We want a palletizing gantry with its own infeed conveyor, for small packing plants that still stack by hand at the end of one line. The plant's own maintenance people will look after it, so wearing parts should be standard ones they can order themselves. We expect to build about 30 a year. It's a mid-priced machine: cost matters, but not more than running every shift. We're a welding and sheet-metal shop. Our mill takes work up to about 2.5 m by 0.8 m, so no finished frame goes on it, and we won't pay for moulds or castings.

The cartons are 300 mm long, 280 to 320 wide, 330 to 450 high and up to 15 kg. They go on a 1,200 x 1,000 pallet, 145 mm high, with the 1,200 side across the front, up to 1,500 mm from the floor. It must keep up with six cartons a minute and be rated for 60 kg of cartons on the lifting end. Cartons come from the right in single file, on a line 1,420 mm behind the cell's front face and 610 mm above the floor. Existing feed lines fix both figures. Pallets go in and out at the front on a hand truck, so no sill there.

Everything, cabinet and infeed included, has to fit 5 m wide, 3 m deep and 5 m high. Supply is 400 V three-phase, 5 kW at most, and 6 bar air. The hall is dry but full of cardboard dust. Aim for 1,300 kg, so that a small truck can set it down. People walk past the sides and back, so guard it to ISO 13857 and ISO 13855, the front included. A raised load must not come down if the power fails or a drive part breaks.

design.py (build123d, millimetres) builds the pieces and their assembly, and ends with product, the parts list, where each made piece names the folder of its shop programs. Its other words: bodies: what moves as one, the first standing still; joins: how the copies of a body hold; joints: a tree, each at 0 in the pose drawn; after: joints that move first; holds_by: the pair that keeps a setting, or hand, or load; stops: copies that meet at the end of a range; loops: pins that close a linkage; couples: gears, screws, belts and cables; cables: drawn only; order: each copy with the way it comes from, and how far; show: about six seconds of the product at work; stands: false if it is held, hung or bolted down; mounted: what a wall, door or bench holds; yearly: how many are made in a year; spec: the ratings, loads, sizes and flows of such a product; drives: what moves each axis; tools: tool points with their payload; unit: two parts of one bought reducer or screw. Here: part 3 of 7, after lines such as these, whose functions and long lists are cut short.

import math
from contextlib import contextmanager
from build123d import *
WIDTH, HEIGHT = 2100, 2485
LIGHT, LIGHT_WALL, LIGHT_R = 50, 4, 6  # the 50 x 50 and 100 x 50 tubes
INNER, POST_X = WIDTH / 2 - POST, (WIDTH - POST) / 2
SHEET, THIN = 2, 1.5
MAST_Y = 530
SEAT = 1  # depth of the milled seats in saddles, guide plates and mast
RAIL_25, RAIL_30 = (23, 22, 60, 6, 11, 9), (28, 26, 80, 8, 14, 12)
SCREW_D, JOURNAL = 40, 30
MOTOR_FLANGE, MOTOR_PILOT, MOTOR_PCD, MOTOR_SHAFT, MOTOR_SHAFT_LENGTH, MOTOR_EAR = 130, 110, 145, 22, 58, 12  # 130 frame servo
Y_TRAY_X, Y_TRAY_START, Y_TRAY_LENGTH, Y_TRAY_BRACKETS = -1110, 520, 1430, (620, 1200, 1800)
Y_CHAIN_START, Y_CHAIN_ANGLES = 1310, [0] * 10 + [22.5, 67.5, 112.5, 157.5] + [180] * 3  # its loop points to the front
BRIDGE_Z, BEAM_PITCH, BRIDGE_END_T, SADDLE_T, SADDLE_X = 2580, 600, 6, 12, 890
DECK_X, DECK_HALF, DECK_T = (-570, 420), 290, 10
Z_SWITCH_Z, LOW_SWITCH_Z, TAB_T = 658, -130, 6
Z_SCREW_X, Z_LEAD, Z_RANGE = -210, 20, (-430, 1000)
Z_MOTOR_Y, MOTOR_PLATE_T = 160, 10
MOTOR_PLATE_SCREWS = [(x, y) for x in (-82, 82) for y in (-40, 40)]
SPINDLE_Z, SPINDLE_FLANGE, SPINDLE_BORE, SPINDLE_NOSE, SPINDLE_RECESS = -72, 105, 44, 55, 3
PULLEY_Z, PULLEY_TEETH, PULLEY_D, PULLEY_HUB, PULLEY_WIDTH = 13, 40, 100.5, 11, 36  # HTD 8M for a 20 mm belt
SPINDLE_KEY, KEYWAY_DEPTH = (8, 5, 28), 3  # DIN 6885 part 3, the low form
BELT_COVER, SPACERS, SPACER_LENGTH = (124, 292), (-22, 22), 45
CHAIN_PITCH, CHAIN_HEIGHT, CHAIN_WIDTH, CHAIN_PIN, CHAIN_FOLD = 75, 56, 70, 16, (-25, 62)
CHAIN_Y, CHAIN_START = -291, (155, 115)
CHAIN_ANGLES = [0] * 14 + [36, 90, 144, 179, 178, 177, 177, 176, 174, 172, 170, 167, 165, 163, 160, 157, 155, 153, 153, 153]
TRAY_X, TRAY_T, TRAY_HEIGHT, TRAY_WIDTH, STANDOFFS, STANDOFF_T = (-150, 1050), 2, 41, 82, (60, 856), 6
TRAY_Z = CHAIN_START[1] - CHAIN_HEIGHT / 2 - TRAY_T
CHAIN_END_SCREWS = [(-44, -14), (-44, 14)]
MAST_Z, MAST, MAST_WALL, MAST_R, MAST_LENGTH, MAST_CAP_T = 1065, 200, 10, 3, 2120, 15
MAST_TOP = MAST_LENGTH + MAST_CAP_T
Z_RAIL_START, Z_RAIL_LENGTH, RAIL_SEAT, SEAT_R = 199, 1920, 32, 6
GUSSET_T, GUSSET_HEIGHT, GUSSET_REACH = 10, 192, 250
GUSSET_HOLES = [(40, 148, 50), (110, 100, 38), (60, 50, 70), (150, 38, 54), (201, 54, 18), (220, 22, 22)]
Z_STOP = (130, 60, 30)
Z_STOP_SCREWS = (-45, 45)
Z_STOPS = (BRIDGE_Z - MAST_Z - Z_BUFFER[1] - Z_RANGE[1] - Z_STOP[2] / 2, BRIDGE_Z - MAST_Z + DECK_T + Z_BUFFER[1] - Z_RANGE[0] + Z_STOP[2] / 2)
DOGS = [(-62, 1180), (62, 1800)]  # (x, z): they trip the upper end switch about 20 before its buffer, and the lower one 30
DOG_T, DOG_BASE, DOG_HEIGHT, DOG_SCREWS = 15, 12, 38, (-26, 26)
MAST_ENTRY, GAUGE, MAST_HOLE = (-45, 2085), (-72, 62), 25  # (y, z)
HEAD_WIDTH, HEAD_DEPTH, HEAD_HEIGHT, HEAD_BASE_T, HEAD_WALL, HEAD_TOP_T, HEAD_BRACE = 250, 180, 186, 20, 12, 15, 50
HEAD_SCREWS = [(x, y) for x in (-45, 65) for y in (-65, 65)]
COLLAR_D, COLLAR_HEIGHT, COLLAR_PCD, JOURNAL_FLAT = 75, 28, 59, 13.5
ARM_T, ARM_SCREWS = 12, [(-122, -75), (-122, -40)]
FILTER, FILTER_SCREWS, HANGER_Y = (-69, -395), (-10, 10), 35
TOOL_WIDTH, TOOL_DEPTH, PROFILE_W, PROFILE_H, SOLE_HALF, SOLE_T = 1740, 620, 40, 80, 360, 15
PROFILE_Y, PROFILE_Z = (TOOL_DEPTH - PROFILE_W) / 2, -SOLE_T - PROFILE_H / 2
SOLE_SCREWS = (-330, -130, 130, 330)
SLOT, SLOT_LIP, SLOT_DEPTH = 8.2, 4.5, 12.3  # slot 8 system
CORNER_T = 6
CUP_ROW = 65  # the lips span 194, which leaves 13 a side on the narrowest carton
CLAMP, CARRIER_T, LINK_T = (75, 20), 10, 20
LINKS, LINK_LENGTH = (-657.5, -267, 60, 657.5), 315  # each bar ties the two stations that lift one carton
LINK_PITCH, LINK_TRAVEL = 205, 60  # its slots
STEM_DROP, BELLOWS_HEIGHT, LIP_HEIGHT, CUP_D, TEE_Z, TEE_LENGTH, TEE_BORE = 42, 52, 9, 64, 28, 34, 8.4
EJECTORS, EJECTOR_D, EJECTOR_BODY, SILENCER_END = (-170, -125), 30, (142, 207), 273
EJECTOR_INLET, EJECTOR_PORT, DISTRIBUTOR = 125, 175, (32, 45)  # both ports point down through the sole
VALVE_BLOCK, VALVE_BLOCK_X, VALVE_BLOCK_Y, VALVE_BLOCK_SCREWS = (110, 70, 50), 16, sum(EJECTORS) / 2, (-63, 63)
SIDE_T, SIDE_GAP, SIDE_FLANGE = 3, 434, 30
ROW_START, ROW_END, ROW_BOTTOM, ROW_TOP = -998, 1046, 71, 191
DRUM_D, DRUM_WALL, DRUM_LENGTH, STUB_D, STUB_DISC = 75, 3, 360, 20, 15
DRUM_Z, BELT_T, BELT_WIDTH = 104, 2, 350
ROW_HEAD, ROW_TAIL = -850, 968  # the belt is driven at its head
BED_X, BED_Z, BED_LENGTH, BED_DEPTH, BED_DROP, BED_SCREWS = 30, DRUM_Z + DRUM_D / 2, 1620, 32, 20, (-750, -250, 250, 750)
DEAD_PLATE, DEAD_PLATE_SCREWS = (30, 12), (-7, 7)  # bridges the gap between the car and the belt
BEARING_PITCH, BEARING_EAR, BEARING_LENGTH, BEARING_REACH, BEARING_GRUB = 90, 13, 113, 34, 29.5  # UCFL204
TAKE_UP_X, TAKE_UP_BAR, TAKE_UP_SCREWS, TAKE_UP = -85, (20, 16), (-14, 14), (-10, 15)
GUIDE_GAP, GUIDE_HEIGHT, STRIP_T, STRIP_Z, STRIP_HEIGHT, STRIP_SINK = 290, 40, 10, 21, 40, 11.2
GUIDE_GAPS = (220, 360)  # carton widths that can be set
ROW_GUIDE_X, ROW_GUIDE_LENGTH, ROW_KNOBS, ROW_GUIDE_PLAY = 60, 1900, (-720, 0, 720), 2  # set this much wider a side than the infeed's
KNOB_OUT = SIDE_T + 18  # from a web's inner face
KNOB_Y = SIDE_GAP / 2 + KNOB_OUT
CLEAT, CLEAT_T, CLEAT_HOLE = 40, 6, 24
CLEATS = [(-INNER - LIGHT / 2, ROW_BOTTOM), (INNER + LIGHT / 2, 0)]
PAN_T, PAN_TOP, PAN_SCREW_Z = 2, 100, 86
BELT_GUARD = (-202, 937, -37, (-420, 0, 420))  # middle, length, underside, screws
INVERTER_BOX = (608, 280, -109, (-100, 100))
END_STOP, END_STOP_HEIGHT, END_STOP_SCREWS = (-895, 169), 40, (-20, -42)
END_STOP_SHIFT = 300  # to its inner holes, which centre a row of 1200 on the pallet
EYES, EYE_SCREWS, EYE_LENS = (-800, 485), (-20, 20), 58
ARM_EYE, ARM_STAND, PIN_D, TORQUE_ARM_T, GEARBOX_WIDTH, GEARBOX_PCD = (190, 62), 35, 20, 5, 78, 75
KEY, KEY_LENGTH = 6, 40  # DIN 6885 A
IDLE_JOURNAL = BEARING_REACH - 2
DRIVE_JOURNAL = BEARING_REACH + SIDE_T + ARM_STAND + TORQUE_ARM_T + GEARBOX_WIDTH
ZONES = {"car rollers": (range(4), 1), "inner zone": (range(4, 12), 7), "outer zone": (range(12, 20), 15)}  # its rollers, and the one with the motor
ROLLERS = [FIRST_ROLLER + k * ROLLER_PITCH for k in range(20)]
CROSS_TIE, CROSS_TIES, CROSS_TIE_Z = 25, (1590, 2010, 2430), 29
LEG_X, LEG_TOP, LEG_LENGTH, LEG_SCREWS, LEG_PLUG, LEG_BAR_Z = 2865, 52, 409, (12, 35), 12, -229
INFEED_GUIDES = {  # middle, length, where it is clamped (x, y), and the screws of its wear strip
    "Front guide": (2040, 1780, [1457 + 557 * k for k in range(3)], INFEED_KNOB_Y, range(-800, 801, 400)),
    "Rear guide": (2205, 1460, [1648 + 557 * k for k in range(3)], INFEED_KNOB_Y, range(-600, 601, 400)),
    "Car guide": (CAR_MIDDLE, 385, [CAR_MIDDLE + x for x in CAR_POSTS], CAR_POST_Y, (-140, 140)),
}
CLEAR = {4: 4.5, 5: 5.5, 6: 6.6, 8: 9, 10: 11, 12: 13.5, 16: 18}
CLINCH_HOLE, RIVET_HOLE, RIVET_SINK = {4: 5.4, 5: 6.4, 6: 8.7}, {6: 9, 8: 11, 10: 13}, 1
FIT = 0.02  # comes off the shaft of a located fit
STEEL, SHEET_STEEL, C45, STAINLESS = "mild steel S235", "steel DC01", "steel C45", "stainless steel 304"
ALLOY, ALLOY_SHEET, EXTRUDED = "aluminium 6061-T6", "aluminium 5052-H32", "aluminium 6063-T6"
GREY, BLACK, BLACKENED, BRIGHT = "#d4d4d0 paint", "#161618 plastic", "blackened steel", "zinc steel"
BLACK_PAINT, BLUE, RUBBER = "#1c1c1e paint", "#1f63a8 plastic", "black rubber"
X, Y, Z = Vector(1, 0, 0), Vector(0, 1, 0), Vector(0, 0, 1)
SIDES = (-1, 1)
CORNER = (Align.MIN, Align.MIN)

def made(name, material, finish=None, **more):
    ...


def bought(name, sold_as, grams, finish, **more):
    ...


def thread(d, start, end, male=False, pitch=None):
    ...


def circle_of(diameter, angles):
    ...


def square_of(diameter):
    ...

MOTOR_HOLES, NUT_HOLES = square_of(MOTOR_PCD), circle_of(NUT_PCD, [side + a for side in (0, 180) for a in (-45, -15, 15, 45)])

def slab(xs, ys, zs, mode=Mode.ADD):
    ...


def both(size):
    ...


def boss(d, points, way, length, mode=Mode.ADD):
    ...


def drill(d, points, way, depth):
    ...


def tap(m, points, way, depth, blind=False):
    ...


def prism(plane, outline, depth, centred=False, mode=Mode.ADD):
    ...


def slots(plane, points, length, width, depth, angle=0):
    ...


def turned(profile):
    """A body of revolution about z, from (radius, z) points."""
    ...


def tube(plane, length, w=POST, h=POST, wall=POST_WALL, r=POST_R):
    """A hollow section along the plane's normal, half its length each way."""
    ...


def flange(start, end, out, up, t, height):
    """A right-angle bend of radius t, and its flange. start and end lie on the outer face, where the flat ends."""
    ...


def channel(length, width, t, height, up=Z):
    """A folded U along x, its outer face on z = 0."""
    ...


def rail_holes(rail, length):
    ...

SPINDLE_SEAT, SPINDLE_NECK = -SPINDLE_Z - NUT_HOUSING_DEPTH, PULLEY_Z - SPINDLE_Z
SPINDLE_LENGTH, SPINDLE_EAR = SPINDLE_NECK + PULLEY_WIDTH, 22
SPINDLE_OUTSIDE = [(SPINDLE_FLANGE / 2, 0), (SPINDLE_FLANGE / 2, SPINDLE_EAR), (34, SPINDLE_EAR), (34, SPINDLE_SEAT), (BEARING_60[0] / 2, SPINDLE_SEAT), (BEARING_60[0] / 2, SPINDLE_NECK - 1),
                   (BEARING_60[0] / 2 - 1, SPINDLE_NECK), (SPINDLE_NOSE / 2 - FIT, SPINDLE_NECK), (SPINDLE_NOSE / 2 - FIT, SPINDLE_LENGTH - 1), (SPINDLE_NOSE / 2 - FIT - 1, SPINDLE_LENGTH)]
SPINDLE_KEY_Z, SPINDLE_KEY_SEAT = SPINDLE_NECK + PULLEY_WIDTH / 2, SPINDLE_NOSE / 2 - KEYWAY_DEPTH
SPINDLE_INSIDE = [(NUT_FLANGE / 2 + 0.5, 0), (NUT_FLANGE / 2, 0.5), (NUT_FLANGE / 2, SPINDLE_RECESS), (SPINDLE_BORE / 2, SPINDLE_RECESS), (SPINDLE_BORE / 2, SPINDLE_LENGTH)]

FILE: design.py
@made("Z nut spindle", C45, BLACKENED, threads=[thread(60, (0, 0, SPINDLE_NECK), (0, 0, -SPINDLE_Z - 1), True, 2)])
def make_z_nut_spindle():
    with BuildPart() as part:
        turned(SPINDLE_OUTSIDE + SPINDLE_INSIDE[::-1])
        tap(8, [(x, y, SPINDLE_RECESS) for x, y in NUT_HOLES], Z, SPINDLE_EAR - SPINDLE_RECESS)
        slots(Plane.YZ.offset(SPINDLE_KEY_SEAT), [(0, SPINDLE_KEY_Z)], SPINDLE_KEY[2], SPINDLE_KEY[0], SPINDLE_KEY[1], 90)
    return part.part


def parallel_key(width, height, length):
    with BuildPart() as part:
        with BuildSketch(Plane.YZ):
            SlotOverall(length, width)
        extrude(amount=height)
    return part.part


@bought("Spindle key", "parallel key DIN 6885 A 8 x 5 x 28", 8, BRIGHT, material=C45)
def make_spindle_key():  # 28.5 Nm press on its flank with 26 N/mm2
    return parallel_key(*SPINDLE_KEY)


@made("Z motor plate", STEEL, GREY)
def make_z_motor_plate():
    with BuildPart() as part:
        with BuildSketch():
            RectangleRounded(190, MOTOR_FLANGE + 6, 8)
            Circle(MOTOR_PILOT / 2, mode=Mode.SUBTRACT)
        extrude(amount=MOTOR_PLATE_T)
        tap(8, [(x, y, 0) for x, y in MOTOR_HOLES + MOTOR_PLATE_SCREWS], Z, MOTOR_PLATE_T)
    return part.part


PULLEY_RIM = 1.5

def pulley(bore, key, key_depth):
    teeth_z, top = PULLEY_HUB + PULLEY_RIM, PULLEY_WIDTH - PULLEY_RIM
    with BuildPart() as part:
        with BuildSketch(Plane.XY.offset(teeth_z)):
            Circle(PULLEY_D / 2)
            with PolarLocations(PULLEY_D / 2 - 0.8, PULLEY_TEETH):
                Circle(2.6, mode=Mode.SUBTRACT)
        extrude(amount=top - teeth_z)
        boss(PULLEY_D + 6, [(0, 0, PULLEY_HUB), (0, 0, top)], Z, PULLEY_RIM)
        boss(bore + 21, [(0, 0, 0)], Z, PULLEY_HUB)
        drill(bore, [(0, 0, 0)], Z, PULLEY_WIDTH)
        slab((0, bore / 2 + key_depth), both(key), (0, PULLEY_WIDTH), Mode.SUBTRACT)
        drill(6, [(0, -bore / 2 - 10.5, PULLEY_HUB / 2)], Y, bore + 21)
    return part.part


def hub_threads(bore):
    return [thread(6, (0, s * (bore / 2 + 10.5), PULLEY_HUB / 2), (0, s * bore / 2, PULLEY_HUB / 2)) for s in SIDES]


@bought("Motor pulley", "timing pulley HTD 8M, 40 teeth, 20 wide, bore 22 keyed", 560, ALLOY, threads=hub_threads(MOTOR_SHAFT))
def make_motor_pulley():
    return pulley(MOTOR_SHAFT, KEY, 2.8)


@bought("Spindle pulley", "timing pulley HTD 8M, 40 teeth, 20 wide, bore 55 keyed", 440, ALLOY, threads=hub_threads(SPINDLE_NOSE))
def make_spindle_pulley():
    return pulley(SPINDLE_NOSE, SPINDLE_KEY[0], SPINDLE_KEY[1] - KEYWAY_DEPTH + 0.3)


@bought("Z belt", "timing belt HTD 640-8M-20", 75, RUBBER, material="rubber")
def make_z_belt():
    """Its teeth are left off."""
    with BuildPart() as part:
        with BuildSketch():
            SlotCenterToCenter(Z_MOTOR_Y, PULLEY_D + 5, rotation=90)
            SlotCenterToCenter(Z_MOTOR_Y, PULLEY_D, rotation=90, mode=Mode.SUBTRACT)
        extrude(amount=10, both=True)
    return part.part


@made("Z belt cover", SHEET_STEEL, GREY)
def make_z_belt_cover():
    """Its top lies on z = 0, half-way between the pulleys."""
    x, y = (size / 2 - 2 * SHEET for size in BELT_COVER)
    with BuildPart() as part:
        slab((-x, x), (-y, y), (-SHEET, 0))
        for s in SIDES:
            flange((s * x, 0.5 - y, 0), (s * x, y - 0.5, 0), s * X, -Z, SHEET, SPACER_LENGTH)
            flange((0.5 - x, s * y, 0), (x - 0.5, s * y, 0), s * Y, -Z, SHEET, SPACER_LENGTH)
        drill(SCREW_D + 6, [(0, -Z_MOTOR_Y / 2, 0)], -Z, SHEET)
        drill(CLEAR[5], [(u, 0, 0) for u in SPACERS], -Z, SHEET)
    return part.part


@bought("Spacer", "hexagon spacer M5 x 45, male and female", 14, BRIGHT, threads=[thread(5, (0, 0, 0), (0, 0, -8), True), thread(5, (0, 0, SPACER_LENGTH), (0, 0, SPACER_LENGTH - 12))])
def make_spacer():
    with BuildPart() as part:
        with BuildSketch():
            RegularPolygon(4, 6, major_radius=False)
        extrude(amount=SPACER_LENGTH)
        boss(5, [(0, 0, 0)], -Z, 8)
        tap(5, [(0, 0, SPACER_LENGTH)], -Z, 12)
    return part.part


# ---------------------------------------------------------------- cable chains to the mast and to the bridge
CHAIN = "energy chain 56 x 70, pitch 75, radius 75, with end brackets, strain relief combs and cable ties"


def chain_pins(start, angles):
    pins = [start]
    for angle in angles:
        pins.append(tuple(v + d for v, d in zip(pins[-1], circle_of(2 * CHAIN_PITCH, [angle])[0])))
    return pins


CHAIN_PINS = chain_pins(CHAIN_START, CHAIN_ANGLES)
CHAIN_TOP = (CHAIN_PINS[-1][0], CHAIN_PINS[-1][1] + BRIDGE_Z - MAST_Z)  # from the mast's foot
CHAIN_PLATE = 4


def chain_cheeks(x, root, pinned):
    """A pair of side plates from root to the joint at x: inner ones with pins, or outer ones with eyes."""
    face = CHAIN_WIDTH / 2 - (2 * CHAIN_PLATE + 0.1 if pinned else CHAIN_PLATE)
    for s in SIDES:
        slab((root, x), (s * face, s * (face + CHAIN_PLATE)), both(CHAIN_HEIGHT))
        boss(CHAIN_HEIGHT, [(x, s * face, 0)], s * Y, CHAIN_PLATE)
        if pinned:
            boss(CHAIN_PIN, [(x, s * face, 0)], s * Y, CHAIN_WIDTH / 2 - face)
        else:
            drill(CHAIN_PIN + 0.1, [(x, s * face, 0)], s * Y, CHAIN_PLATE)


def chain_frame(xs):
    slab(xs, both(CHAIN_WIDTH), both(CHAIN_HEIGHT))
    slab(xs, both(CHAIN_WIDTH - 4 * CHAIN_PLATE - 0.2), both(CHAIN_HEIGHT - 2 * CHAIN_PLATE), Mode.SUBTRACT)


def tie_comb(x, z):
    """Each cable is tied to a tooth, so that no terminal takes the chain's pull."""
    for y in range(-18, 19, 12):
        slab((x - 16, x), (y - 2, y + 2), (z, z + CHAIN_PLATE))
        slab((x - 16, x - 12), (y - 4, y + 4), (z, z + CHAIN_PLATE))


@bought("Chain link", CHAIN, 85, BLACK, material="PA6-GF30")
def make_chain_link():
    """The stops that limit its folding aren't drawn."""
    middle = CHAIN_PITCH / 2
    with BuildPart() as part:
        chain_frame((middle - 7, middle + 7))
        chain_cheeks(0, middle, False)
        chain_cheeks(CHAIN_PITCH, middle, True)
    return part.part


@bought("Chain anchor", CHAIN, 80, BLACK, material="PA6-GF30")
def make_chain_anchor():
    with BuildPart() as part:
        slab((-56, -31), both(CHAIN_WIDTH), both(CHAIN_HEIGHT))
        slab((-56, -31), both(CHAIN_WIDTH - 4 * CHAIN_PLATE - 0.2), (CHAIN_PLATE - CHAIN_HEIGHT / 2, CHAIN_HEIGHT), Mode.SUBTRACT)
        chain_cheeks(0, -31, True)
        tie_comb(-56, -CHAIN_HEIGHT / 2)
        drill(CLEAR[5], [(x, y, -CHAIN_HEIGHT / 2) for x, y in CHAIN_END_SCREWS], Z, CHAIN_PLATE)
    return part.part


CHAIN_HEAD_TOP = MAST_TOP - ARM_T - CHAIN_TOP[1]


@bought("Chain head", CHAIN, 110, BLACK, material="PA6-GF30", threads=[thread(5, (x, y, CHAIN_HEAD_TOP), (x, y, CHAIN_HEAD_TOP - 10)) for x, y in CHAIN_END_SCREWS])
def make_chain_head():
    """Its threads are brass inserts."""
    with BuildPart() as part:
        chain_frame((-72, -34))
        slab((-72, -34), both(CHAIN_WIDTH), (CHAIN_HEIGHT / 2, CHAIN_HEAD_TOP))
        chain_cheeks(0, -34, False)
        tie_comb(-72, CHAIN_HEIGHT / 2 - CHAIN_PLATE)
        drill(5, [(x, y, CHAIN_HEAD_TOP) for x, y in CHAIN_END_SCREWS], -Z, 12)
    return part.part


TRAY_MIDDLE, TRAY_HOLE_X = sum(TRAY_X) / 2, 20


@made("Chain tray", SHEET_STEEL, GREY)
def make_chain_tray():
    with BuildPart() as part:
        channel(TRAY_X[1] - TRAY_X[0], TRAY_WIDTH, TRAY_T, TRAY_HEIGHT)
        drill(CLINCH_HOLE[5], [(CHAIN_START[0] + x - TRAY_MIDDLE, y, 0) for x, y in CHAIN_END_SCREWS], Z, TRAY_T)
        slots(Plane.XY, [(TRAY_HOLE_X - TRAY_MIDDLE, 0)], 70, 44, TRAY_T)  # cable way
    return part.part


@made("Tray standoff", STEEL, GREY)
def make_tray_standoff():
    notch = -DECK_HALF - CHAIN_Y - 2  # clears the deck
    with BuildPart() as part:
        prism(Plane.YZ, [(-48, 0), (notch, 0), (notch, DECK_T + 4), (34, 60), (34, TRAY_Z), (-34, TRAY_Z), (-48, 60)], STANDOFF_T, True)
    return part.part


Y_CHAIN_LOOP = chain_pins((0, 0), Y_CHAIN_ANGLES)
Y_CHAIN_Z = BRIDGE_Z + TAB_T + CHAIN_HEAD_TOP - Y_CHAIN_LOOP[-1][1]  # of the lower run
Y_CHAIN_PINS, Y_TRAY_Z = [(Y_CHAIN_START - u, Y_CHAIN_Z + w) for u, w in Y_CHAIN_LOOP], Y_CHAIN_Z - CHAIN_HEIGHT / 2 - TRAY_T
Y_CHAIN_END, Y_TRAY_MIDDLE = Y_CHAIN_PINS[-1][0] - MAST_Y, Y_TRAY_START + Y_TRAY_LENGTH / 2


@made("Y chain tray", SHEET_STEEL, GREY)
def make_y_chain_tray():
    with BuildPart() as part:
        channel(Y_TRAY_LENGTH, TRAY_WIDTH, TRAY_T, TRAY_HEIGHT)
        drill(CLINCH_HOLE[5], [(Y_CHAIN_START - x - Y_TRAY_MIDDLE, y, 0) for x, y in CHAIN_END_SCREWS], Z, TRAY_T)
    return part.part


@made("Y tray bracket", STEEL, GREY)
def make_y_tray_bracket():
    """Welded to the outer face of the left top beam; the tray stands on z = 0."""
    near, far = (Y_TRAY_X + WIDTH / 2 + s * TRAY_WIDTH / 2 for s in (1, -1))
    with BuildPart() as part:
        prism(Plane.XZ, [(0, -12), (0, 60), (near + 2, 60), (near + 2, 0), (far, 0), (far, -12)], TAB_T, True)
    return part.part


@made("Y chain arm", STEEL, GREY)
def make_y_chain_arm():
    """Welded on the left end of the rear bridge beam; the chain's head stands on it."""
    x = Y_TRAY_X + WIDTH / 2
    with BuildPart() as part:
        slab((x - CHAIN_WIDTH / 2, LIGHT), (30, 85), (0, TAB_T))
        drill(CLEAR[5], [(x + v, -u, 0) for u, v in CHAIN_END_SCREWS], Z, TAB_T)
    return part.part


# ---------------------------------------------------------------- mast
@made("Mast tube", ALLOY, GREY)
def make_mast_tube():
    half, rails = MAST / 2, [Z_RAIL_START + z for z in rail_holes(RAIL_30, Z_RAIL_LENGTH)]
    with BuildPart() as part:
        tube(Plane.XY.offset(MAST_LENGTH / 2), MAST_LENGTH, MAST, MAST, MAST_WALL, MAST_R)
        for out in (-Y, X):  # the rails' seats, each with a shoulder, are milled after welding
            with BuildSketch(Plane(out * half, x_dir=Z, z_dir=out)), Locations((Z_RAIL_START - SEAT_R, -RAIL_30[0] / 2)):
                RectangleRounded(MAST_LENGTH, RAIL_SEAT, SEAT_R, align=CORNER)
            extrude(amount=-SEAT, mode=Mode.SUBTRACT)
            tap(8, [out * half + Z * z for z in rails], -out, MAST_WALL)
        tap(10, [(x, half, z) for x in Z_STOP_SCREWS for z in Z_STOPS], -Y, MAST_WALL)
        tap(6, [(x, -half, z + w) for x, z in DOGS for w in DOG_SCREWS], Y, MAST_WALL)
        tap(10, [(half, *GAUGE)], -X, MAST_WALL)
        drill(MAST_HOLE, [(-half, *MAST_ENTRY)], X, MAST_WALL)  # cable way
    return part.part


@made("Mast cap", ALLOY, GREY)
def make_mast_cap():
    with BuildPart() as part:
        with BuildSketch():
            RectangleRounded(MAST, MAST, MAST_R)
        extrude(amount=MAST_CAP_T)
        tap(10, [(x, y, MAST_CAP_T) for x, y in HEAD_SCREWS], -Z, MAST_CAP_T)
    return part.part


@made("Mast sole", ALLOY, GREY)
def make_mast_sole():
    with BuildPart() as part:
        with BuildSketch():
            RectangleRounded(2 * SOLE_HALF, TOOL_DEPTH, 5)
            with Locations((-190, -190), (-190, 190)):  # windows
                RectangleRounded(260, 130, 25, mode=Mode.SUBTRACT)
            with Locations((200, 150)):
                RectangleRounded(150, 210, 25, mode=Mode.SUBTRACT)
            Circle(60, mode=Mode.SUBTRACT)
        extrude(amount=-SOLE_T)
        drill(CLEAR[8], [(x, s * PROFILE_Y, 0) for x in SOLE_SCREWS for s in SIDES], -Z, SOLE_T)
        drill(JOURNAL + 1, [(Z_SCREW_X, 0, 0)], -Z, SOLE_T)
        tap(6, [(Z_SCREW_X + x, y, 0) for x, y in square_of(COLLAR_PCD)], -Z, SOLE_T)
        drill(CLEAR[16], [(x, y, 0) for x in (EJECTOR_INLET, EJECTOR_PORT) for y in EJECTORS], -Z, SOLE_T)
        tap(5, [(VALVE_BLOCK_X + x, VALVE_BLOCK_Y, 0) for x in VALVE_BLOCK_SCREWS], -Z, SOLE_T)
    return part.part


def gusset(reach, holes):
    with BuildPart() as part:
        with BuildSketch(Plane.XZ):
            Polygon((0, 0), (reach, 0), (reach, 52), (50, GUSSET_HEIGHT - 6), (0, GUSSET_HEIGHT), align=None)
            for x, z, d in holes:
                with Locations((x, z)):
                    Circle(d / 2, mode=Mode.SUBTRACT)
        extrude(amount=GUSSET_T / 2, both=True)
    return part.part


@made("Side gusset", ALLOY, GREY)
def make_side_gusset():
    return gusset(GUSSET_REACH, GUSSET_HOLES)


@made("Front gusset", ALLOY, GREY)
def make_front_gusset():
    return gusset(TOOL_DEPTH / 2 - MAST / 2 - 10, [GUSSET_HOLES[0], GUSSET_HOLES[2], (145, 38, 44)])


@made("Z stop", ALLOY, GREY)
def make_z_stop():
    with BuildPart() as part:
        slab(both(Z_STOP[0]), (0, Z_STOP[1]), both(Z_STOP[2]))
        drill(CLEAR[10], [(x, Z_STOP[1], 0) for x in Z_STOP_SCREWS], -Y, Z_STOP[1])
    return part.part


@made("Switch dog", STEEL, BRIGHT)
def make_switch_dog():
    with BuildPart() as part:
        half = [(0, 37), (-DOG_BASE, 37), (-DOG_BASE, 14), (-DOG_HEIGHT, 14)]
        prism(Plane.YZ, half + [(y, -z) for y, z in half[::-1]], DOG_T, True)
        drill(CLEAR[6], [(0, 0, z) for z in DOG_SCREWS], -Y, DOG_BASE)
    return part.part


HEAD_LEFT, HEAD_RIGHT = Z_SCREW_X - HEAD_WIDTH / 2, Z_SCREW_X + HEAD_WIDTH / 2
HEAD_CLEAR = HEAD_HEIGHT - HEAD_TOP_T


@made("Head base", ALLOY, GREY)
def make_head_base():
    with BuildPart() as part:
        slab((HEAD_LEFT + HEAD_WALL, MAST / 2), both(HEAD_DEPTH), (0, HEAD_BASE_T))
        drill(CLEAR[10], [(x, y, 0) for x, y in HEAD_SCREWS], Z, HEAD_BASE_T)
        drill(JOURNAL + 1, [(Z_SCREW_X, 0, 0)], Z, HEAD_BASE_T)
        tap(6, [(Z_SCREW_X + x, y, 0) for x, y in square_of(COLLAR_PCD)], Z, HEAD_BASE_T)
        tap(8, [(x, y, 0) for x, y in ARM_SCREWS], Z, HEAD_BASE_T)
    return part.part


def head_wall(bottom):
    with BuildPart() as part:
        slab((0, HEAD_WALL), both(HEAD_DEPTH), (bottom, HEAD_CLEAR))
    return part.part


@made("Head outer wall", ALLOY, GREY)
def make_head_outer_wall():
    return head_wall(-14)


@made("Head inner wall", ALLOY, GREY)
def make_head_inner_wall():
    return head_wall(HEAD_BASE_T)


@made("Head top", ALLOY, GREY)
def make_head_top():
    with BuildPart() as part:
        with BuildSketch():
            Rectangle(HEAD_WIDTH, HEAD_DEPTH)
            Circle(60, mode=Mode.SUBTRACT)
        extrude(amount=HEAD_TOP_T)
    return part.part


HEAD_BRACE_OUTLINE = [(0, 0), (0, -HEAD_BRACE), (2, -HEAD_BRACE), (HEAD_BRACE, -2), (HEAD_BRACE, 0)]


@made("Head brace", ALLOY, GREY)
def make_head_brace():
    with BuildPart() as part:
        prism(Plane.XZ, HEAD_BRACE_OUTLINE, HEAD_DEPTH, True)
    return part.part


@made("Head gusset", ALLOY, GREY)
def make_head_gusset():
    with BuildPart() as part:
        prism(Plane.XZ, [(0, 0), (90, 0), (90, 20), (12, 160), (0, 160)], GUSSET_T, True)
        drill(34, [(32, -GUSSET_T / 2, 40)], Y, GUSSET_T)
    return part.part


COLLAR_OUTSIDE = [(COLLAR_D / 2, 0), (COLLAR_D / 2, COLLAR_HEIGHT - 1), (COLLAR_D / 2 - 1, COLLAR_HEIGHT)]
COLLAR_INSIDE = [(JOURNAL / 2 + 0.5, 0), (JOURNAL / 2, 0.5), (JOURNAL / 2, COLLAR_HEIGHT)]


@made("Screw collar", C45, BRIGHT)
def make_screw_collar():
    """Centres the Z screw; a set screw on a flat and the locknut keep it from turning."""
    with BuildPart() as part:
        turned(COLLAR_OUTSIDE + COLLAR_INSIDE[::-1])
        drill(CLEAR[6], [(x, y, 0) for x, y in square_of(COLLAR_PCD)], Z, COLLAR_HEIGHT)
        tap(8, [(-COLLAR_D / 2, 0, COLLAR_HEIGHT / 2)], X, COLLAR_D / 2)
    return part.part


@made("Chain arm", STEEL, BLACK_PAINT)
def make_chain_arm():
    tip = FILTER[1] + HANGER_Y - 9
    with BuildPart() as part:
        prism(Plane.XY, [(-140, -25), (-140, -250), (-100, -325), (-100, tip), (-48, tip), (-48, -250), (-104, -232), (-104, -25)], -ARM_T)
        drill(CLEAR[8], [(x, y, 0) for x, y in ARM_SCREWS], -Z, ARM_T)
        drill(CLEAR[5], [(CHAIN_TOP[0] + x, CHAIN_Y + y, 0) for x, y in CHAIN_END_SCREWS] + [(FILTER[0] + x, FILTER[1] + HANGER_Y, 0) for x in FILTER_SCREWS], -Z, ARM_T)
    return part.part


AIR_FILTER = "air filter regulator G1/4 with hanger, bowl guard and drain"
FILTER_BODY, FILTER_GUARD, FILTER_END, FILTER_W, FILTER_D = (-76, -110), (-122, -170), -212, 34, 40  # from the arm's underside
FILTER_PORT = sum(FILTER_BODY) / 2


@bought("Filter head", AIR_FILTER, 90, BLACK, threads=[thread(5, (x, HANGER_Y, 0), (x, HANGER_Y, -12)) for x in FILTER_SCREWS])
def make_filter_head():
    """The regulator's bonnet and ribbed knob, in the hanger."""
    with BuildPart() as part:
        turned([(0, -30), (13, -30), (15, -32), (15, -52), (11, -54), (11, -60), (FILTER_W / 2, -66), (FILTER_W / 2, FILTER_BODY[0]), (0, FILTER_BODY[0])])
        drill(3, [(x, y, -30) for x, y in circle_of(31, range(15, 360, 30))], -Z, 20)
        slab(both(FILTER_W), (HANGER_Y - 7, HANGER_Y + 7), (-58, 0))
        slab(both(FILTER_W), (-FILTER_W / 2, HANGER_Y), (-58, -54))
        tap(5, [(x, HANGER_Y, 0) for x in FILTER_SCREWS], -Z, 12)
    return part.part


@bought("Filter body", AIR_FILTER, 110, "#dcd2cc paint")
def make_filter_body():
    with BuildPart() as part:
        with BuildSketch(Plane.XY.offset(FILTER_BODY[0])):
            RectangleRounded(FILTER_W, FILTER_W, 4)
        extrude(amount=FILTER_BODY[1] - FILTER_BODY[0])
        for way in (-X, Y):  # push-in fittings: in, out
            boss(16, [Z * FILTER_PORT], way, FILTER_W / 2 + 3)
        boss(12, [Z * FILTER_PORT], -Y, FILTER_W / 2 + 1.5)  # plugged gauge port
    return part.part


@bought("Filter guard", AIR_FILTER, 45, "#6c6862 plastic")
def make_filter_guard():
    """Locking ring, and a sleeve with four windows."""
    (top, bottom), r = FILTER_GUARD, FILTER_D / 2
    with BuildPart() as part:
        turned([(FILTER_W / 2 - 1, FILTER_BODY[1]), (r + 1, FILTER_BODY[1]), (r + 1, top), (r - 1, top), (r - 1, bottom), (r, bottom), (r, bottom - 7), (FILTER_W / 2 - 1, bottom - 7)])
        for plane in (Plane.XZ, Plane.YZ):
            slots(plane.offset(-r), [(0, (top + bottom) / 2)], top - bottom - 14, 8, FILTER_D, 90)
    return part.part


@bought("Filter bowl", AIR_FILTER, 35, "#d8c4bc plastic")
def make_filter_bowl():
    r = FILTER_W / 2 - 1
    with BuildPart() as part:
        turned([(r - 2, FILTER_BODY[1]), (r, FILTER_BODY[1]), (r, FILTER_END + 13), (r - 3, FILTER_END + 8), (6, FILTER_END + 6), (6, FILTER_END), (0, FILTER_END),
                (0, FILTER_END + 9), (r - 4, FILTER_END + 10), (r - 2, FILTER_END + 14)])
    return part.part


@bought("Air gauge", "pressure gauge 63 mm, 10 bar, on a swivel stem M10 with a socket for 4 mm tube", 190, BLACK, threads=[thread(10, (0, 0, 0), (-10, 0, 0), True)])
def make_air_gauge():
    with BuildPart() as part:
        boss(10, [(-10, 0, 0)], X, 10)
        boss(30, [(0, 0, 0)], X, 45)
        boss(63, [(66, -18, 0)], Y, 34)
        drill(54, [(66, -18, 0)], Y, 2)
    return part.part


# ---------------------------------------------------------------- vacuum frame
def profile_section():
    """Outline and hollows of the 40 x 80 profile."""
    slot = [(-SLOT / 2, 0), (-SLOT / 2, SLOT_LIP), (-10, SLOT_LIP), (-10, 6.5), (-5, SLOT_DEPTH), (5, SLOT_DEPTH), (10, 6.5), (10, SLOT_LIP), (SLOT / 2, SLOT_LIP), (SLOT / 2, 0)]
    w, h = PROFILE_W / 2, PROFILE_H / 2
    half = [(2 - w, -h)] + [(u, d - h) for u, d in slot] + [(w - 2, -h), (w, 2 - h)] + [(w - d, v + u) for v in (-w, w) for u, d in slot] + [(w, h - 2)]
    return half + [(-u, -v) for u, v in half], [[(-16, -5), (-6, -11), (6, -11), (16, -5), (16, 5), (6, 11), (-6, 11), (-16, 5)]]


def tool_profile(length, tapped):
    outline, hollows = profile_section()
    with BuildPart() as part:
        prism(Plane.YZ, outline, length, True)
        prism(Plane.YZ, hollows[0], length, True, Mode.SUBTRACT)
        for s in SIDES if tapped else ():
            tap(8, [(s * length / 2, 0, z) for z in both(PROFILE_W)], -s * X, 22, blind=True)
    return part.part


@made("Long profile", EXTRUDED)
def make_long_profile():
    return tool_profile(TOOL_WIDTH - 2 * PROFILE_W, False)


@made("End profile", EXTRUDED)
def make_end_profile():
    return tool_profile(TOOL_DEPTH, True)


CORNER_SCREWS = [(x, z) for x in both(PROFILE_W) for z in both(PROFILE_W)]


@made("Black corner plate", ALLOY, BLACK_PAINT)
@made("Corner plate", ALLOY)
def make_corner_plate():
    with BuildPart() as part:
        with BuildSketch(Plane.XZ):
            RectangleRounded(PROFILE_H, PROFILE_H, 4)
            with Locations(*CORNER_SCREWS):
                Circle(CLEAR[8] / 2, mode=Mode.SUBTRACT)
        extrude(amount=CORNER_T / 2, both=True)
    return part.part


@bought("Slot nut", "slot nut M8 for slot 8", 12, BRIGHT, material=STEEL, threads=[thread(8, (0, 0, -1), (0, 0, -10))])
def make_slot_nut():
    """z = 0 is the profile's face."""
    with BuildPart() as part:
        slab(both(22), both(13), (-10, -SLOT_LIP))
        with Locations((-7.5, 0, 0), (7.5, 0, 0)):
            slab(both(7), both(SLOT - 0.2), (-SLOT_LIP, -1))
        tap(8, [(0, 0, 0)], -Z, 10)
    return part.part


def flat_bar(xs, thickness, holes):
    slab(xs, both(PROFILE_W), (0, thickness))
    drill(CLEAR[8], [(x, 0, thickness) for x in holes], -Z, thickness)


@made("Carrier clamp", ALLOY, BLACK_PAINT)
def make_carrier_clamp():
    with BuildPart() as part:
        flat_bar(both(CLAMP[0]), CLAMP[1], [0])
    return part.part


@made("Cup carrier", ALLOY, BLACK_PAINT)
def make_cup_carrier():
    with BuildPart() as part:
        flat_bar(both(TOOL_DEPTH), CARRIER_T, (-PROFILE_Y, PROFILE_Y))
        tap(12, [(s * CUP_ROW, 0, CARRIER_T) for s in SIDES], -Z, CARRIER_T)
    return part.part


@made("Link bar", ALLOY)
def make_link_bar():
    """Its slots let the two stations be set to the carton's length."""
    with BuildPart() as part:
        slab(both(LINK_LENGTH), both(PROFILE_W), (0, LINK_T))
        slots(Plane.XY, [(x, 0) for x in both(LINK_PITCH)], LINK_TRAVEL + CLEAR[8], CLEAR[8], LINK_T)
    return part.part


@bought("Cup stem", "cup stem M12 with check valve and swivel tee for 8 mm tube", 60, BLACKENED,
        threads=[thread(12, (0, 0, CARRIER_T), (0, 0, -STEM_DROP), True), thread(10, (0, 0, -STEM_DROP), (0, 0, -STEM_DROP - 9), True)])
def make_cup_stem():
    with BuildPart() as part:
        turned([(2.5, -STEM_DROP - 9), (5, -STEM_DROP - 9), (5, -STEM_DROP), (6, -STEM_DROP), (6, CARRIER_T), (9.5, CARRIER_T), (9.5, CARRIER_T + 6), (6, CARRIER_T + 6), (6, TEE_Z), (2.5, TEE_Z)])
        boss(15, [(-TEE_LENGTH / 2, 0, TEE_Z)], X, TEE_LENGTH)
        drill(TEE_BORE, [(-TEE_LENGTH / 2, 0, TEE_Z)], X, TEE_LENGTH)
        drill(5, [(0, 0, TEE_Z)], -Z, 12)
    return part.part


@bought("Tee plug", "push-in blanking plug for 8 mm fittings", 1, BLACK, material="acetal (POM)")
def make_tee_plug():
    with BuildPart() as part:
        turned([(0, -11), (TEE_BORE / 2 - 0.5, -11), (TEE_BORE / 2 + 0.02, -10), (TEE_BORE / 2 + 0.02, 0), (5.5, 0), (5.5, 5), (0, 5)])
    return part.part


CUP = "modular suction cup 64, polyurethane: bellows with M10 insert, and lip"


@bought("Cup bellows", CUP, 45, "#4c8a34 plastic", threads=[thread(10, (0, 0, 0), (0, 0, -10))])
def make_cup_bellows():
    h = BELLOWS_HEIGHT
    with BuildPart() as part:
        turned([(5, 0), (13, 0), (15, -8), (23, -16), (20, -22), (27, -31), (24, -38), (29, -46), (28, -h), (25, -h), (26, -46), (21, -38), (24, -31), (17, -22), (19, -16), (12, -12), (5, -12)])
    return part.part


@bought("Cup lip", CUP, 14, BLUE)
def make_cup_lip():
    with BuildPart() as part:
        turned([(22, 0), (29, 0), (CUP_D / 2, 1.5 - LIP_HEIGHT), (CUP_D / 2, -LIP_HEIGHT), (CUP_D / 2 - 2, -LIP_HEIGHT), (22, -3)])
    return part.part


EJECTOR = "in-line vacuum ejector, two stages, 360 l/min, with inlet elbow and silencer"
EJECTOR_Z = EJECTOR_D / 2


@bought("Ejector", EJECTOR, 110, "#e6e0dc paint", threads=[thread(16, (EJECTOR_PORT, 0, 0), (EJECTOR_PORT, 0, 11), pitch=1.5)])
def make_ejector():
    """Lies on the sole, z = 0; its nozzles aren't drawn."""
    start, end = EJECTOR_BODY
    with BuildPart() as part:
        boss(EJECTOR_D - 4, [(start, 0, EJECTOR_Z)], X, end - start)
        with BuildSketch(Plane.YZ.offset(EJECTOR_PORT)), Locations((0, EJECTOR_Z)):
            RectangleRounded(EJECTOR_D, EJECTOR_D, 4)
        extrude(amount=13, both=True)
        boss(EJECTOR_D - 1, [(start, 0, EJECTOR_Z), (end - 8, 0, EJECTOR_Z)], X, 8)
        tap(16, [(EJECTOR_PORT, 0, 0)], Z, 11)
    return part.part


@bought("Ejector elbow", EJECTOR, 25, "#3a3634 plastic")
def make_ejector_elbow():
    """Its spigot stands in a hole of the sole, and keeps the ejector from turning."""
    with BuildPart() as part:
        boss(22, [(EJECTOR_INLET - 16, 0, EJECTOR_Z)], X, EJECTOR_BODY[0] - EJECTOR_INLET + 16)
        fillet(part.edges().sort_by(Axis.X)[0], 6)
        boss(EJECTOR_D - 2, [(EJECTOR_BODY[0], 0, EJECTOR_Z)], -X, 7)
        boss(17, [(EJECTOR_INLET, 0, EJECTOR_Z)], -Z, EJECTOR_Z + 10)
    return part.part


@bought("Silencer", EJECTOR, 20, BLACK)
def make_silencer():
    start = EJECTOR_BODY[1]
    with BuildPart() as part:
        boss(EJECTOR_D - 1, [(start, 0, EJECTOR_Z)], X, SILENCER_END - start)
        fillet(part.edges().sort_by(Axis.X)[-1], 9)
        with BuildSketch(Plane.YZ.offset(start + 24)), Locations((0, EJECTOR_Z)):
            Circle(EJECTOR_D)
            Circle(EJECTOR_D / 2 - 3, mode=Mode.SUBTRACT)
        extrude(amount=5, mode=Mode.SUBTRACT)
    return part.part


@bought("Vacuum distributor", "vacuum distributor M16 x 1.5 with filter, three push-in ports 8 mm and one 4 mm", 90, ALLOY, threads=[thread(16, (0, 0, SOLE_T + 10), (0, 0, SOLE_T - 4), True, 1.5)])
def make_vacuum_distributor():
    """Screwed up through the sole, it clamps its ejector; its passages aren't drawn."""
    across, length = DISTRIBUTOR
    with BuildPart() as part:
        with BuildSketch():
            RegularPolygon(across / 2, 6, major_radius=False, rotation=30)
        extrude(amount=-length)
        boss(16, [(0, 0, 0)], Z, SOLE_T + 10)
    return part.part


@bought("Valve block", "valve block for two ejectors: 24 V 2 W suction valves, open without current, and release valves, shut without current, two vacuum switches, gauge port, 12-pole plug", 620, "#3a3634 plastic")
def make_valve_block():
    width, depth, height = VALVE_BLOCK
    with BuildPart() as part:
        slab(both(width), both(depth), (-height, 0))
        slab(both(width + 32), both(20), (-3, 0))
        drill(CLEAR[5], [(x, 0, 0) for x in VALVE_BLOCK_SCREWS], -Z, 3)
    return part.part


# ---------------------------------------------------------------- row conveyor
# The belt runs with the car's rollers while a carton crosses, and stops as the carton's tail passes the curtain.
# The full row then runs on alone to the end stop, so that the belt never slides under a standing carton.
def bearing_bolts(drum):
    return [(drum + x, DRUM_Z) for x in both(BEARING_PITCH)]


BED_HOLES, TORQUE_PIN = [(BED_X + x, BED_Z - BED_DROP) for x in BED_SCREWS], (ROW_HEAD + ARM_EYE[0], DRUM_Z + ARM_EYE[1])
TAKE_UP_HOLES = [(ROW_TAIL + TAKE_UP_X, DRUM_Z + z) for z in TAKE_UP_SCREWS]
PAN_SCREWS = [(pan[0] + x, PAN_SCREW_Z) for pan in (BELT_GUARD, INVERTER_BOX) for x in pan[3]]
DEAD_PLATE_X, DEAD_PLATE_Z = ROW_END - DEAD_PLATE[0] / 2, BED_Z + BELT_T - 1 - DEAD_PLATE[1] / 2
DEAD_PLATE_HOLES = [(DEAD_PLATE_X + x, DEAD_PLATE_Z) for x in DEAD_PLATE_SCREWS]
END_STOP_HOLES = [(END_STOP[0] + x, END_STOP[1]) for x in END_STOP_SCREWS]
INNER_STOP_HOLES = [(x + END_STOP_SHIFT, z) for x, z in END_STOP_HOLES]
CLEAT_HOLES = [(x, z + CLEAT_HOLE) for x, z in CLEATS]

def row_side(side):
    """The web's inner face lies on y = 0; side -1 is the front one."""
    top, way, lane = ROW_TOP - 2 * SIDE_T, side * Y, side * KNOB_OUT
    foot = [(INNER - 25, ROW_BOTTOM), (INNER, 0), (INNER + LIGHT, 0), (INNER + LIGHT + 25, ROW_BOTTOM)]  # stands on the right bearer
    holes = [(5, PAN_SCREWS), (6, BED_HOLES + END_STOP_HOLES + INNER_STOP_HOLES + CLEAT_HOLES + DEAD_PLATE_HOLES + TAKE_UP_HOLES), (10, bearing_bolts(ROW_HEAD))]
    with BuildPart() as part:
        prism(Plane.XZ, [(ROW_START, ROW_BOTTOM), *foot, (ROW_END, ROW_BOTTOM), (ROW_END, top), (ROW_START, top)], -side * SIDE_T)
        flange((ROW_START + 54, 0, top), (INNER - 10, 0, top), Z, way, SIDE_T, SIDE_T + SIDE_FLANGE)
        for m, points in holes:
            drill(CLEAR[m], [(x, 0, z) for x, z in points], way, SIDE_T)
        slots(Plane.XZ, [(x + sum(TAKE_UP) / 2, z) for x, z in bearing_bolts(ROW_TAIL)], TAKE_UP[1] - TAKE_UP[0] + CLEAR[10], CLEAR[10], -side * SIDE_T)  # belt take-up
        drill(CLINCH_HOLE[6], [(ROW_GUIDE_X + x, lane, ROW_TOP) for x in ROW_KNOBS], -Z, SIDE_T)
        if side < 0:
            drill(CLINCH_HOLE[4], [(x + u, lane, ROW_TOP) for x in EYES for u in EYE_SCREWS], -Z, SIDE_T)
        else:
            drill(STUB_D + 6, [(ROW_HEAD, 0, DRUM_Z)], Y, SIDE_T)
            drill(CLEAR[8], [(TORQUE_PIN[0], 0, TORQUE_PIN[1])], Y, SIDE_T)
    return part.part


@made("Front row side", STAINLESS)
def make_front_row_side():
    return row_side(-1)


@made("Rear row side", STAINLESS)
def make_rear_row_side():
    return row_side(1)


@made("Row bed", STAINLESS)
def make_row_bed():
    with BuildPart() as part:
        channel(BED_LENGTH, SIDE_GAP, SIDE_T, BED_DEPTH, -Z)
        for s in SIDES:
            drill(CLINCH_HOLE[6], [(x, s * SIDE_GAP / 2, -BED_DROP) for x in BED_SCREWS], -s * Y, SIDE_T)
    return part.part


@made("Dead plate", ALLOY)
def make_dead_plate():
    with BuildPart() as part:
        slab(both(DEAD_PLATE[0]), both(SIDE_GAP), both(DEAD_PLATE[1]))
        for s in SIDES:
            tap(6, [(x, s * SIDE_GAP / 2, 0) for x in DEAD_PLATE_SCREWS], -s * Y, 16, blind=True)
    return part.part


@made("Cleat", STEEL, BRIGHT)
def make_cleat():
    with BuildPart() as part:
        prism(Plane.YZ, [(0, 0), (CLEAT, 0), (CLEAT, CLEAT_T), (CLEAT_T, CLEAT_T), (CLEAT_T, CLEAT), (0, CLEAT)], CLEAT, True)
        tap(6, [(0, 0, CLEAT_HOLE)], Y, CLEAT_T)
        tap(6, [(0, CLEAT_HOLE, 0)], Z, CLEAT_T)
    return part.part


@made("Drum tube", STEEL, BRIGHT)
def make_drum_tube():  # it has no crown: the two jack screws track the belt
    with BuildPart() as part:
        with BuildSketch():
            Circle(DRUM_D / 2)
            Circle(DRUM_D / 2 - DRUM_WALL, mode=Mode.SUBTRACT)
        extrude(amount=DRUM_LENGTH / 2, both=True)
    return part.part


STUB_SHOULDER = (SIDE_GAP - DRUM_LENGTH) / 2 - BEARING_REACH
STUB_INSET = 4  # room for the weld


def stub_outside(journal):
    """(radius, z), z = 0 at the drum's end."""
    disc, end = DRUM_D / 2 - DRUM_WALL - 0.15, STUB_SHOULDER + journal
    return [(disc, -STUB_INSET - STUB_DISC), (disc, -STUB_INSET), (13, -STUB_INSET), (13, STUB_SHOULDER), (STUB_D / 2, STUB_SHOULDER), (STUB_D / 2, end - 1), (STUB_D / 2 - 1, end)]


def stub(journal):
    outside = stub_outside(journal)
    turned([(0, outside[0][1])] + outside + [(0, outside[-1][1])])


@made("Drum stub", STEEL, BRIGHT)
def make_drum_stub():
    with BuildPart() as part:
        stub(IDLE_JOURNAL)
    return part.part


KEY_Z, KEY_SEAT = STUB_SHOULDER + DRIVE_JOURNAL - GEARBOX_WIDTH / 2, STUB_D / 2 - 3.5


@made("Drive stub", STEEL, BRIGHT)
def make_drive_stub():
    with BuildPart() as part:
        stub(DRIVE_JOURNAL)
        slots(Plane.YZ.offset(KEY_SEAT), [(0, KEY_Z)], KEY_LENGTH, KEY, KEY, 90)
    return part.part


@bought("Drive key", "parallel key DIN 6885 A 6 x 6 x 40", 11, BRIGHT, material=C45)
def make_drive_key():
    return parallel_key(KEY, KEY, KEY_LENGTH)


FLANGE_BEARING = "flange bearing unit UCFL204, sealed"


@bought("Flange bearing", FLANGE_BEARING, 380, "#3f5a48 paint")
def make_flange_bearing():
    with BuildPart() as part:
        with BuildSketch():
            Circle(30)
            SlotOverall(BEARING_LENGTH, BEARING_LENGTH - BEARING_PITCH)
        extrude(amount=BEARING_EAR)
        boss(58, [(0, 0, 0)], Z, 25)
        drill(30.1, [(0, 0, 0)], Z, 25)
        drill(38, [(0, 0, 9)], Z, 10)
        drill(CLEAR[10] + 1, [(x, 0, 0) for x in both(BEARING_PITCH)], Z, BEARING_EAR)
    return part.part


GRUBS = [Vector(*point) for point in circle_of(2, (0, 120))]


@bought("Bearing insert", FLANGE_BEARING, 90, STAINLESS, threads=[thread(6, way * 15 + Z * BEARING_GRUB, way * 10 + Z * BEARING_GRUB) for way in GRUBS])
def make_bearing_insert():
    with BuildPart() as part:
        turned([(STUB_D / 2, 3), (15, 3), (15, 9.05), (18.9, 9.05), (18.9, 18.95), (15, 18.95), (15, BEARING_REACH), (STUB_D / 2, BEARING_REACH)])
        for way in GRUBS:
            tap(6, [Z * BEARING_GRUB], way, 15)
    return part.part


@made("Take-up block", STEEL, BRIGHT, folder="take_up_block")
def make_take_up_block():
    with BuildPart() as part:
        w, h = TAKE_UP_BAR
        slab(both(w), (0, h), both(45))
        tap(6, [(0, 0, z) for z in TAKE_UP_SCREWS], Y, h)
        tap(8, [(-w / 2, h / 2, 0)], X, w)
    return part.part


def belt(centres, d, t, width):
    with BuildPart() as part:
        with BuildSketch(Plane.XZ):
            SlotCenterToCenter(centres, d + 2 * t)
            SlotCenterToCenter(centres, d, mode=Mode.SUBTRACT)
        extrude(amount=width / 2, both=True)
    return part.part


@bought("Row belt", "smooth PVC fabric belt 350 x 2, 3860 long, with wire-hook lacing", 3150, "#3f7f62 plastic", material="PVC")
def make_row_belt():
    """It is pulled 0.3 % taut, which gives the bare drum twice the grip that a full row needs."""
    return belt(ROW_TAIL - ROW_HEAD, DRUM_D, BELT_T, BELT_WIDTH)


GEARMOTOR = "geared motor 400 V 0.37 kW, worm stage 20:1, 39 Nm, hollow shaft 20"
WORM_DROP, GEARMOTOR_BOX = 40, (170, GEARBOX_WIDTH / 2 + 92)


@bought("Gearmotor", GEARMOTOR, 8200, "#4a5560 paint", threads=[thread(6, (x, 0, z), (x, 12, z)) for x, z in square_of(GEARBOX_PCD)])
def make_gearmotor():
    """The face that takes the torque arm lies on y = 0."""
    worm = Vector(0, GEARBOX_WIDTH / 2, -WORM_DROP)
    with BuildPart() as part:
        with BuildSketch(Plane.XZ):
            with Locations((0, -10)):
                RectangleRounded(100, 121, 10)
        extrude(amount=-GEARBOX_WIDTH)
        boss(105, [worm + 50 * X], X, 20)
        boss(118, [worm + 70 * X], X, 150)
        boss(128, [worm + 220 * X], X, 55)  # fan cowl
        slab((GEARMOTOR_BOX[0] - 40, GEARMOTOR_BOX[0] + 40), (worm.Y, GEARMOTOR_BOX[1]), (worm.Z - 38, worm.Z + 38))
        drill(30.1, [(0, 0, 0)], Y, GEARBOX_WIDTH)
        drill(56, [(0, 28, 0)], Y, 22)
        tap(6, [(x, 0, z) for x, z in square_of(GEARBOX_PCD)], Y, 12)
    return part.part


@bought("Gearmotor output", GEARMOTOR, 500, BRIGHT)
def make_gearmotor_output():
    with BuildPart() as part:
        boss(30, [(0, 0, 0)], Y, GEARBOX_WIDTH)
        boss(55.8, [(0, 28.05, 0)], Y, 21.9)
        drill(STUB_D + 2 * FIT, [(0, 0, 0)], Y, GEARBOX_WIDTH)
        slab((0, KEY_SEAT + KEY + 0.3), (0, GEARBOX_WIDTH), both(KEY), Mode.SUBTRACT)
    return part.part


@made("Torque arm", STEEL, BRIGHT)
def make_torque_arm():
    with BuildPart() as part:
        with BuildSketch(Plane.XZ):
            Circle(48)
            SlotCenterPoint((ARM_EYE[0] / 2, ARM_EYE[1] / 2), ARM_EYE, 28)
            Circle(20, mode=Mode.SUBTRACT)
        extrude(amount=TORQUE_ARM_T)
        drill(CLEAR[6], [(x, 0, z) for x, z in square_of(GEARBOX_PCD)], -Y, TORQUE_ARM_T)
        drill(CLEAR[8], [(ARM_EYE[0], 0, ARM_EYE[1])], -Y, TORQUE_ARM_T)
    return part.part


@made("Torque pin", STAINLESS)
def make_torque_pin():
    with BuildPart() as part:
        boss(PIN_D, [(0, 0, 0)], Y, ARM_STAND)
        tap(8, [(0, 0, 0)], Y, ARM_STAND)
    return part.part


def pan(length, underside, screws):
    channel(length, SIDE_GAP, PAN_T, PAN_TOP - underside)
    for s in SIDES:
        drill(CLINCH_HOLE[5], [(x, s * SIDE_GAP / 2, PAN_SCREW_Z - underside) for x in screws], -s * Y, PAN_T)


@made("Belt guard", STAINLESS)
def make_belt_guard():
    with BuildPart() as part:
        pan(*BELT_GUARD[1:])
    return part.part


INVERTERS, INVERTER_SCREWS, INVERTER_EARTH = (35, -120), (-94, 94), (-110, 165)  # the inverter, the rollers' supply
INVERTER_CABLES, INVERTER_CABLE_Z = (-50, 20, 112), 60  # row motor, mains, 24 V to the rollers


@made("Inverter box", SHEET_STEEL, GREY)
def make_inverter_box():
    x, y = INVERTER_BOX[1] / 2 - 2 * PAN_T, SIDE_GAP / 2 - 2 * PAN_T - 1
    with BuildPart() as part:
        pan(2 * x, *INVERTER_BOX[2:])
        for s in SIDES:
            flange((s * x, -y, 0), (s * x, y, 0), s * X, Z, PAN_T, 160)
        drill(CLINCH_HOLE[5], [(u, v, 0) for u in INVERTER_SCREWS for v in INVERTERS], Z, PAN_T)
        drill(CLEAR[5], [(*INVERTER_EARTH, 0)], Z, PAN_T)
        drill(22, [(u, SIDE_GAP / 2, INVERTER_CABLE_Z) for u in INVERTER_CABLES], -Y, PAN_T)  # cable way
    return part.part


@bought("Roller supply", "power supply 400 V to 24 V 10 A, IP54, with brake chopper, for motor rollers", 1500, "#34383d plastic")
@bought("Inverter", "frequency inverter 400 V 0.4 kW, IP54, with safe torque off", 1500, "#34383d plastic")
def make_inverter():
    with BuildPart() as part:
        slab(both(170), both(140), (0, 110))
        slab(both(206), both(24), (0, 2))
        drill(CLEAR[5], [(x, 0, 0) for x in INVERTER_SCREWS], Z, 2)
    return part.part


@made("End stop", STAINLESS)
def make_end_stop():
    """Folded along its short edges, and low enough to stand under the guides; the cartons run against z = 0."""
    with BuildPart() as part:
        channel(END_STOP_HEIGHT, SIDE_GAP, SIDE_T, 54)
        for s in SIDES:
            drill(CLINCH_HOLE[6], [(0, s * SIDE_GAP / 2, -x) for x in END_STOP_SCREWS], -s * Y, SIDE_T)
    return part.part


@bought("Photo-eye", "diffuse photo-eye 24 V PNP, 300 mm, on its stand, with plug", 45, "#5e2f30 plastic")
def make_photo_eye():
    with BuildPart() as part:
        slab(both(28), both(20), (0, EYE_LENS + 9))  # it looks over the guide
        slab(both(52), both(16), (0, 3))
        drill(CLEAR[4], [(x, 0, 0) for x in EYE_SCREWS], Z, 3)
        drill(12, [(0, 10, EYE_LENS)], -Y, 1)
    return part.part


GUIDE_BACK, ROW_GUIDE_BACK = GUIDE_GAP / 2 + STRIP_T, GUIDE_GAP / 2 + ROW_GUIDE_PLAY


def guide(length, knobs, back, lane, foot):
    """The face toward the cartons lies on y = 0; back and lane: how far it and its knobs stand from the cartons' middle."""
    near, far = (back - lane + (gap - GUIDE_GAP) / 2 for gap in GUIDE_GAPS[::-1])
    slab(both(length), (-foot, -2 * SIDE_T), (0, SIDE_T))
    with BuildSketch() as lugs_sketch, Locations(*[(x, (far - 20) / 2) for x in knobs]):
        SlotCenterToCenter(-far - 20, 24, rotation=90)
    extrude(lugs_sketch.sketch, amount=SIDE_T)
    flange((-length / 2, -2 * SIDE_T, 0), (length / 2, -2 * SIDE_T, 0), Y, Z, SIDE_T, GUIDE_HEIGHT)
    slots(Plane.XY, [(x, (near + far) / 2) for x in knobs], near - far + 7, 7, SIDE_T, 90)


@made("Row guide", ALLOY_SHEET)
def make_row_guide():
    """Keeps the row centred under the cups, from the curtain to the end stop."""
    with BuildPart() as part:
        guide(ROW_GUIDE_LENGTH, ROW_KNOBS, ROW_GUIDE_BACK, KNOB_Y, 40)
    return part.part


def infeed_guide(name):
    """Its foot covers the rollers' ends and their belts."""
    middle, length, knobs, lane, strip_screws = INFEED_GUIDES[name]
    with BuildPart() as part:
        guide(length, [x - middle for x in knobs], GUIDE_BACK, lane, lane + 12 - GUIDE_BACK)
        drill(CLINCH_HOLE[5], [(x, 0, STRIP_Z) for x in strip_screws], -Y, SIDE_T)
    return part.part


@made("Front guide", ALLOY_SHEET)
def make_front_guide():
    return infeed_guide("Front guide")


@made("Rear guide", ALLOY_SHEET)
def make_rear_guide():
    return infeed_guide("Rear guide")


@made("Car guide", ALLOY_SHEET)
def make_car_guide():
    return infeed_guide("Car guide")


def wear_strip(name):
    _, length, _, _, strip_screws = INFEED_GUIDES[name]
    with BuildPart() as part:
        slab(both(length), (0, STRIP_T), both(STRIP_HEIGHT))
        with Locations(*[Plane((x, STRIP_T, 0), z_dir=Y).location for x in strip_screws]):
            CounterSinkHole(CLEAR[5] / 2, STRIP_SINK / 2, counter_sink_angle=90)
    return part.part


@made("Front wear strip", "HDPE", "#3f7f62 plastic")
def make_front_wear_strip():
    return wear_strip("Front guide")


@made("Rear wear strip", "HDPE", "#3f7f62 plastic")
def make_rear_wear_strip():
    return wear_strip("Rear guide")


@made("Car wear strip", "HDPE", "#3f7f62 plastic")
def make_car_wear_strip():
    return wear_strip("Car guide")


@bought("Clamp knob", "three-lobe clamping knob 44 with M6 x 10 stud", 22, BLACK, threads=[thread(6, (0, 0, 0), (0, 0, -10), True)])
def make_clamp_knob():
    with BuildPart() as part:
        turned([(0, -10), (3, -10), (3, 0), (11, 0), (11, 2), (22, 3), (22, 11), (8, 25), (8, 37), (6, 39), (0, 39)])
        drill(24, [(x, y, 1) for x, y in circle_of(54, (90, 210, 330))], Z, 30)
    return part.part


# ---------------------------------------------------------------- infeed
# Three zones of rollers, each with a motor roller and a sensor: a zone runs only when the next is free, so that cartons queue without touching.
MOTOR_ROLLERS = [motor for _, motor in ZONES.values()]
FIXED_ROLLERS = range(len(ZONES["car rollers"][0]), len(ROLLERS))
SIDE_SCREWS = [(x, CROSS_TIE_Z) for x in CROSS_TIES] + [(LEG_X, z) for z in LEG_SCREWS]
STUB_HOLE = 12.5
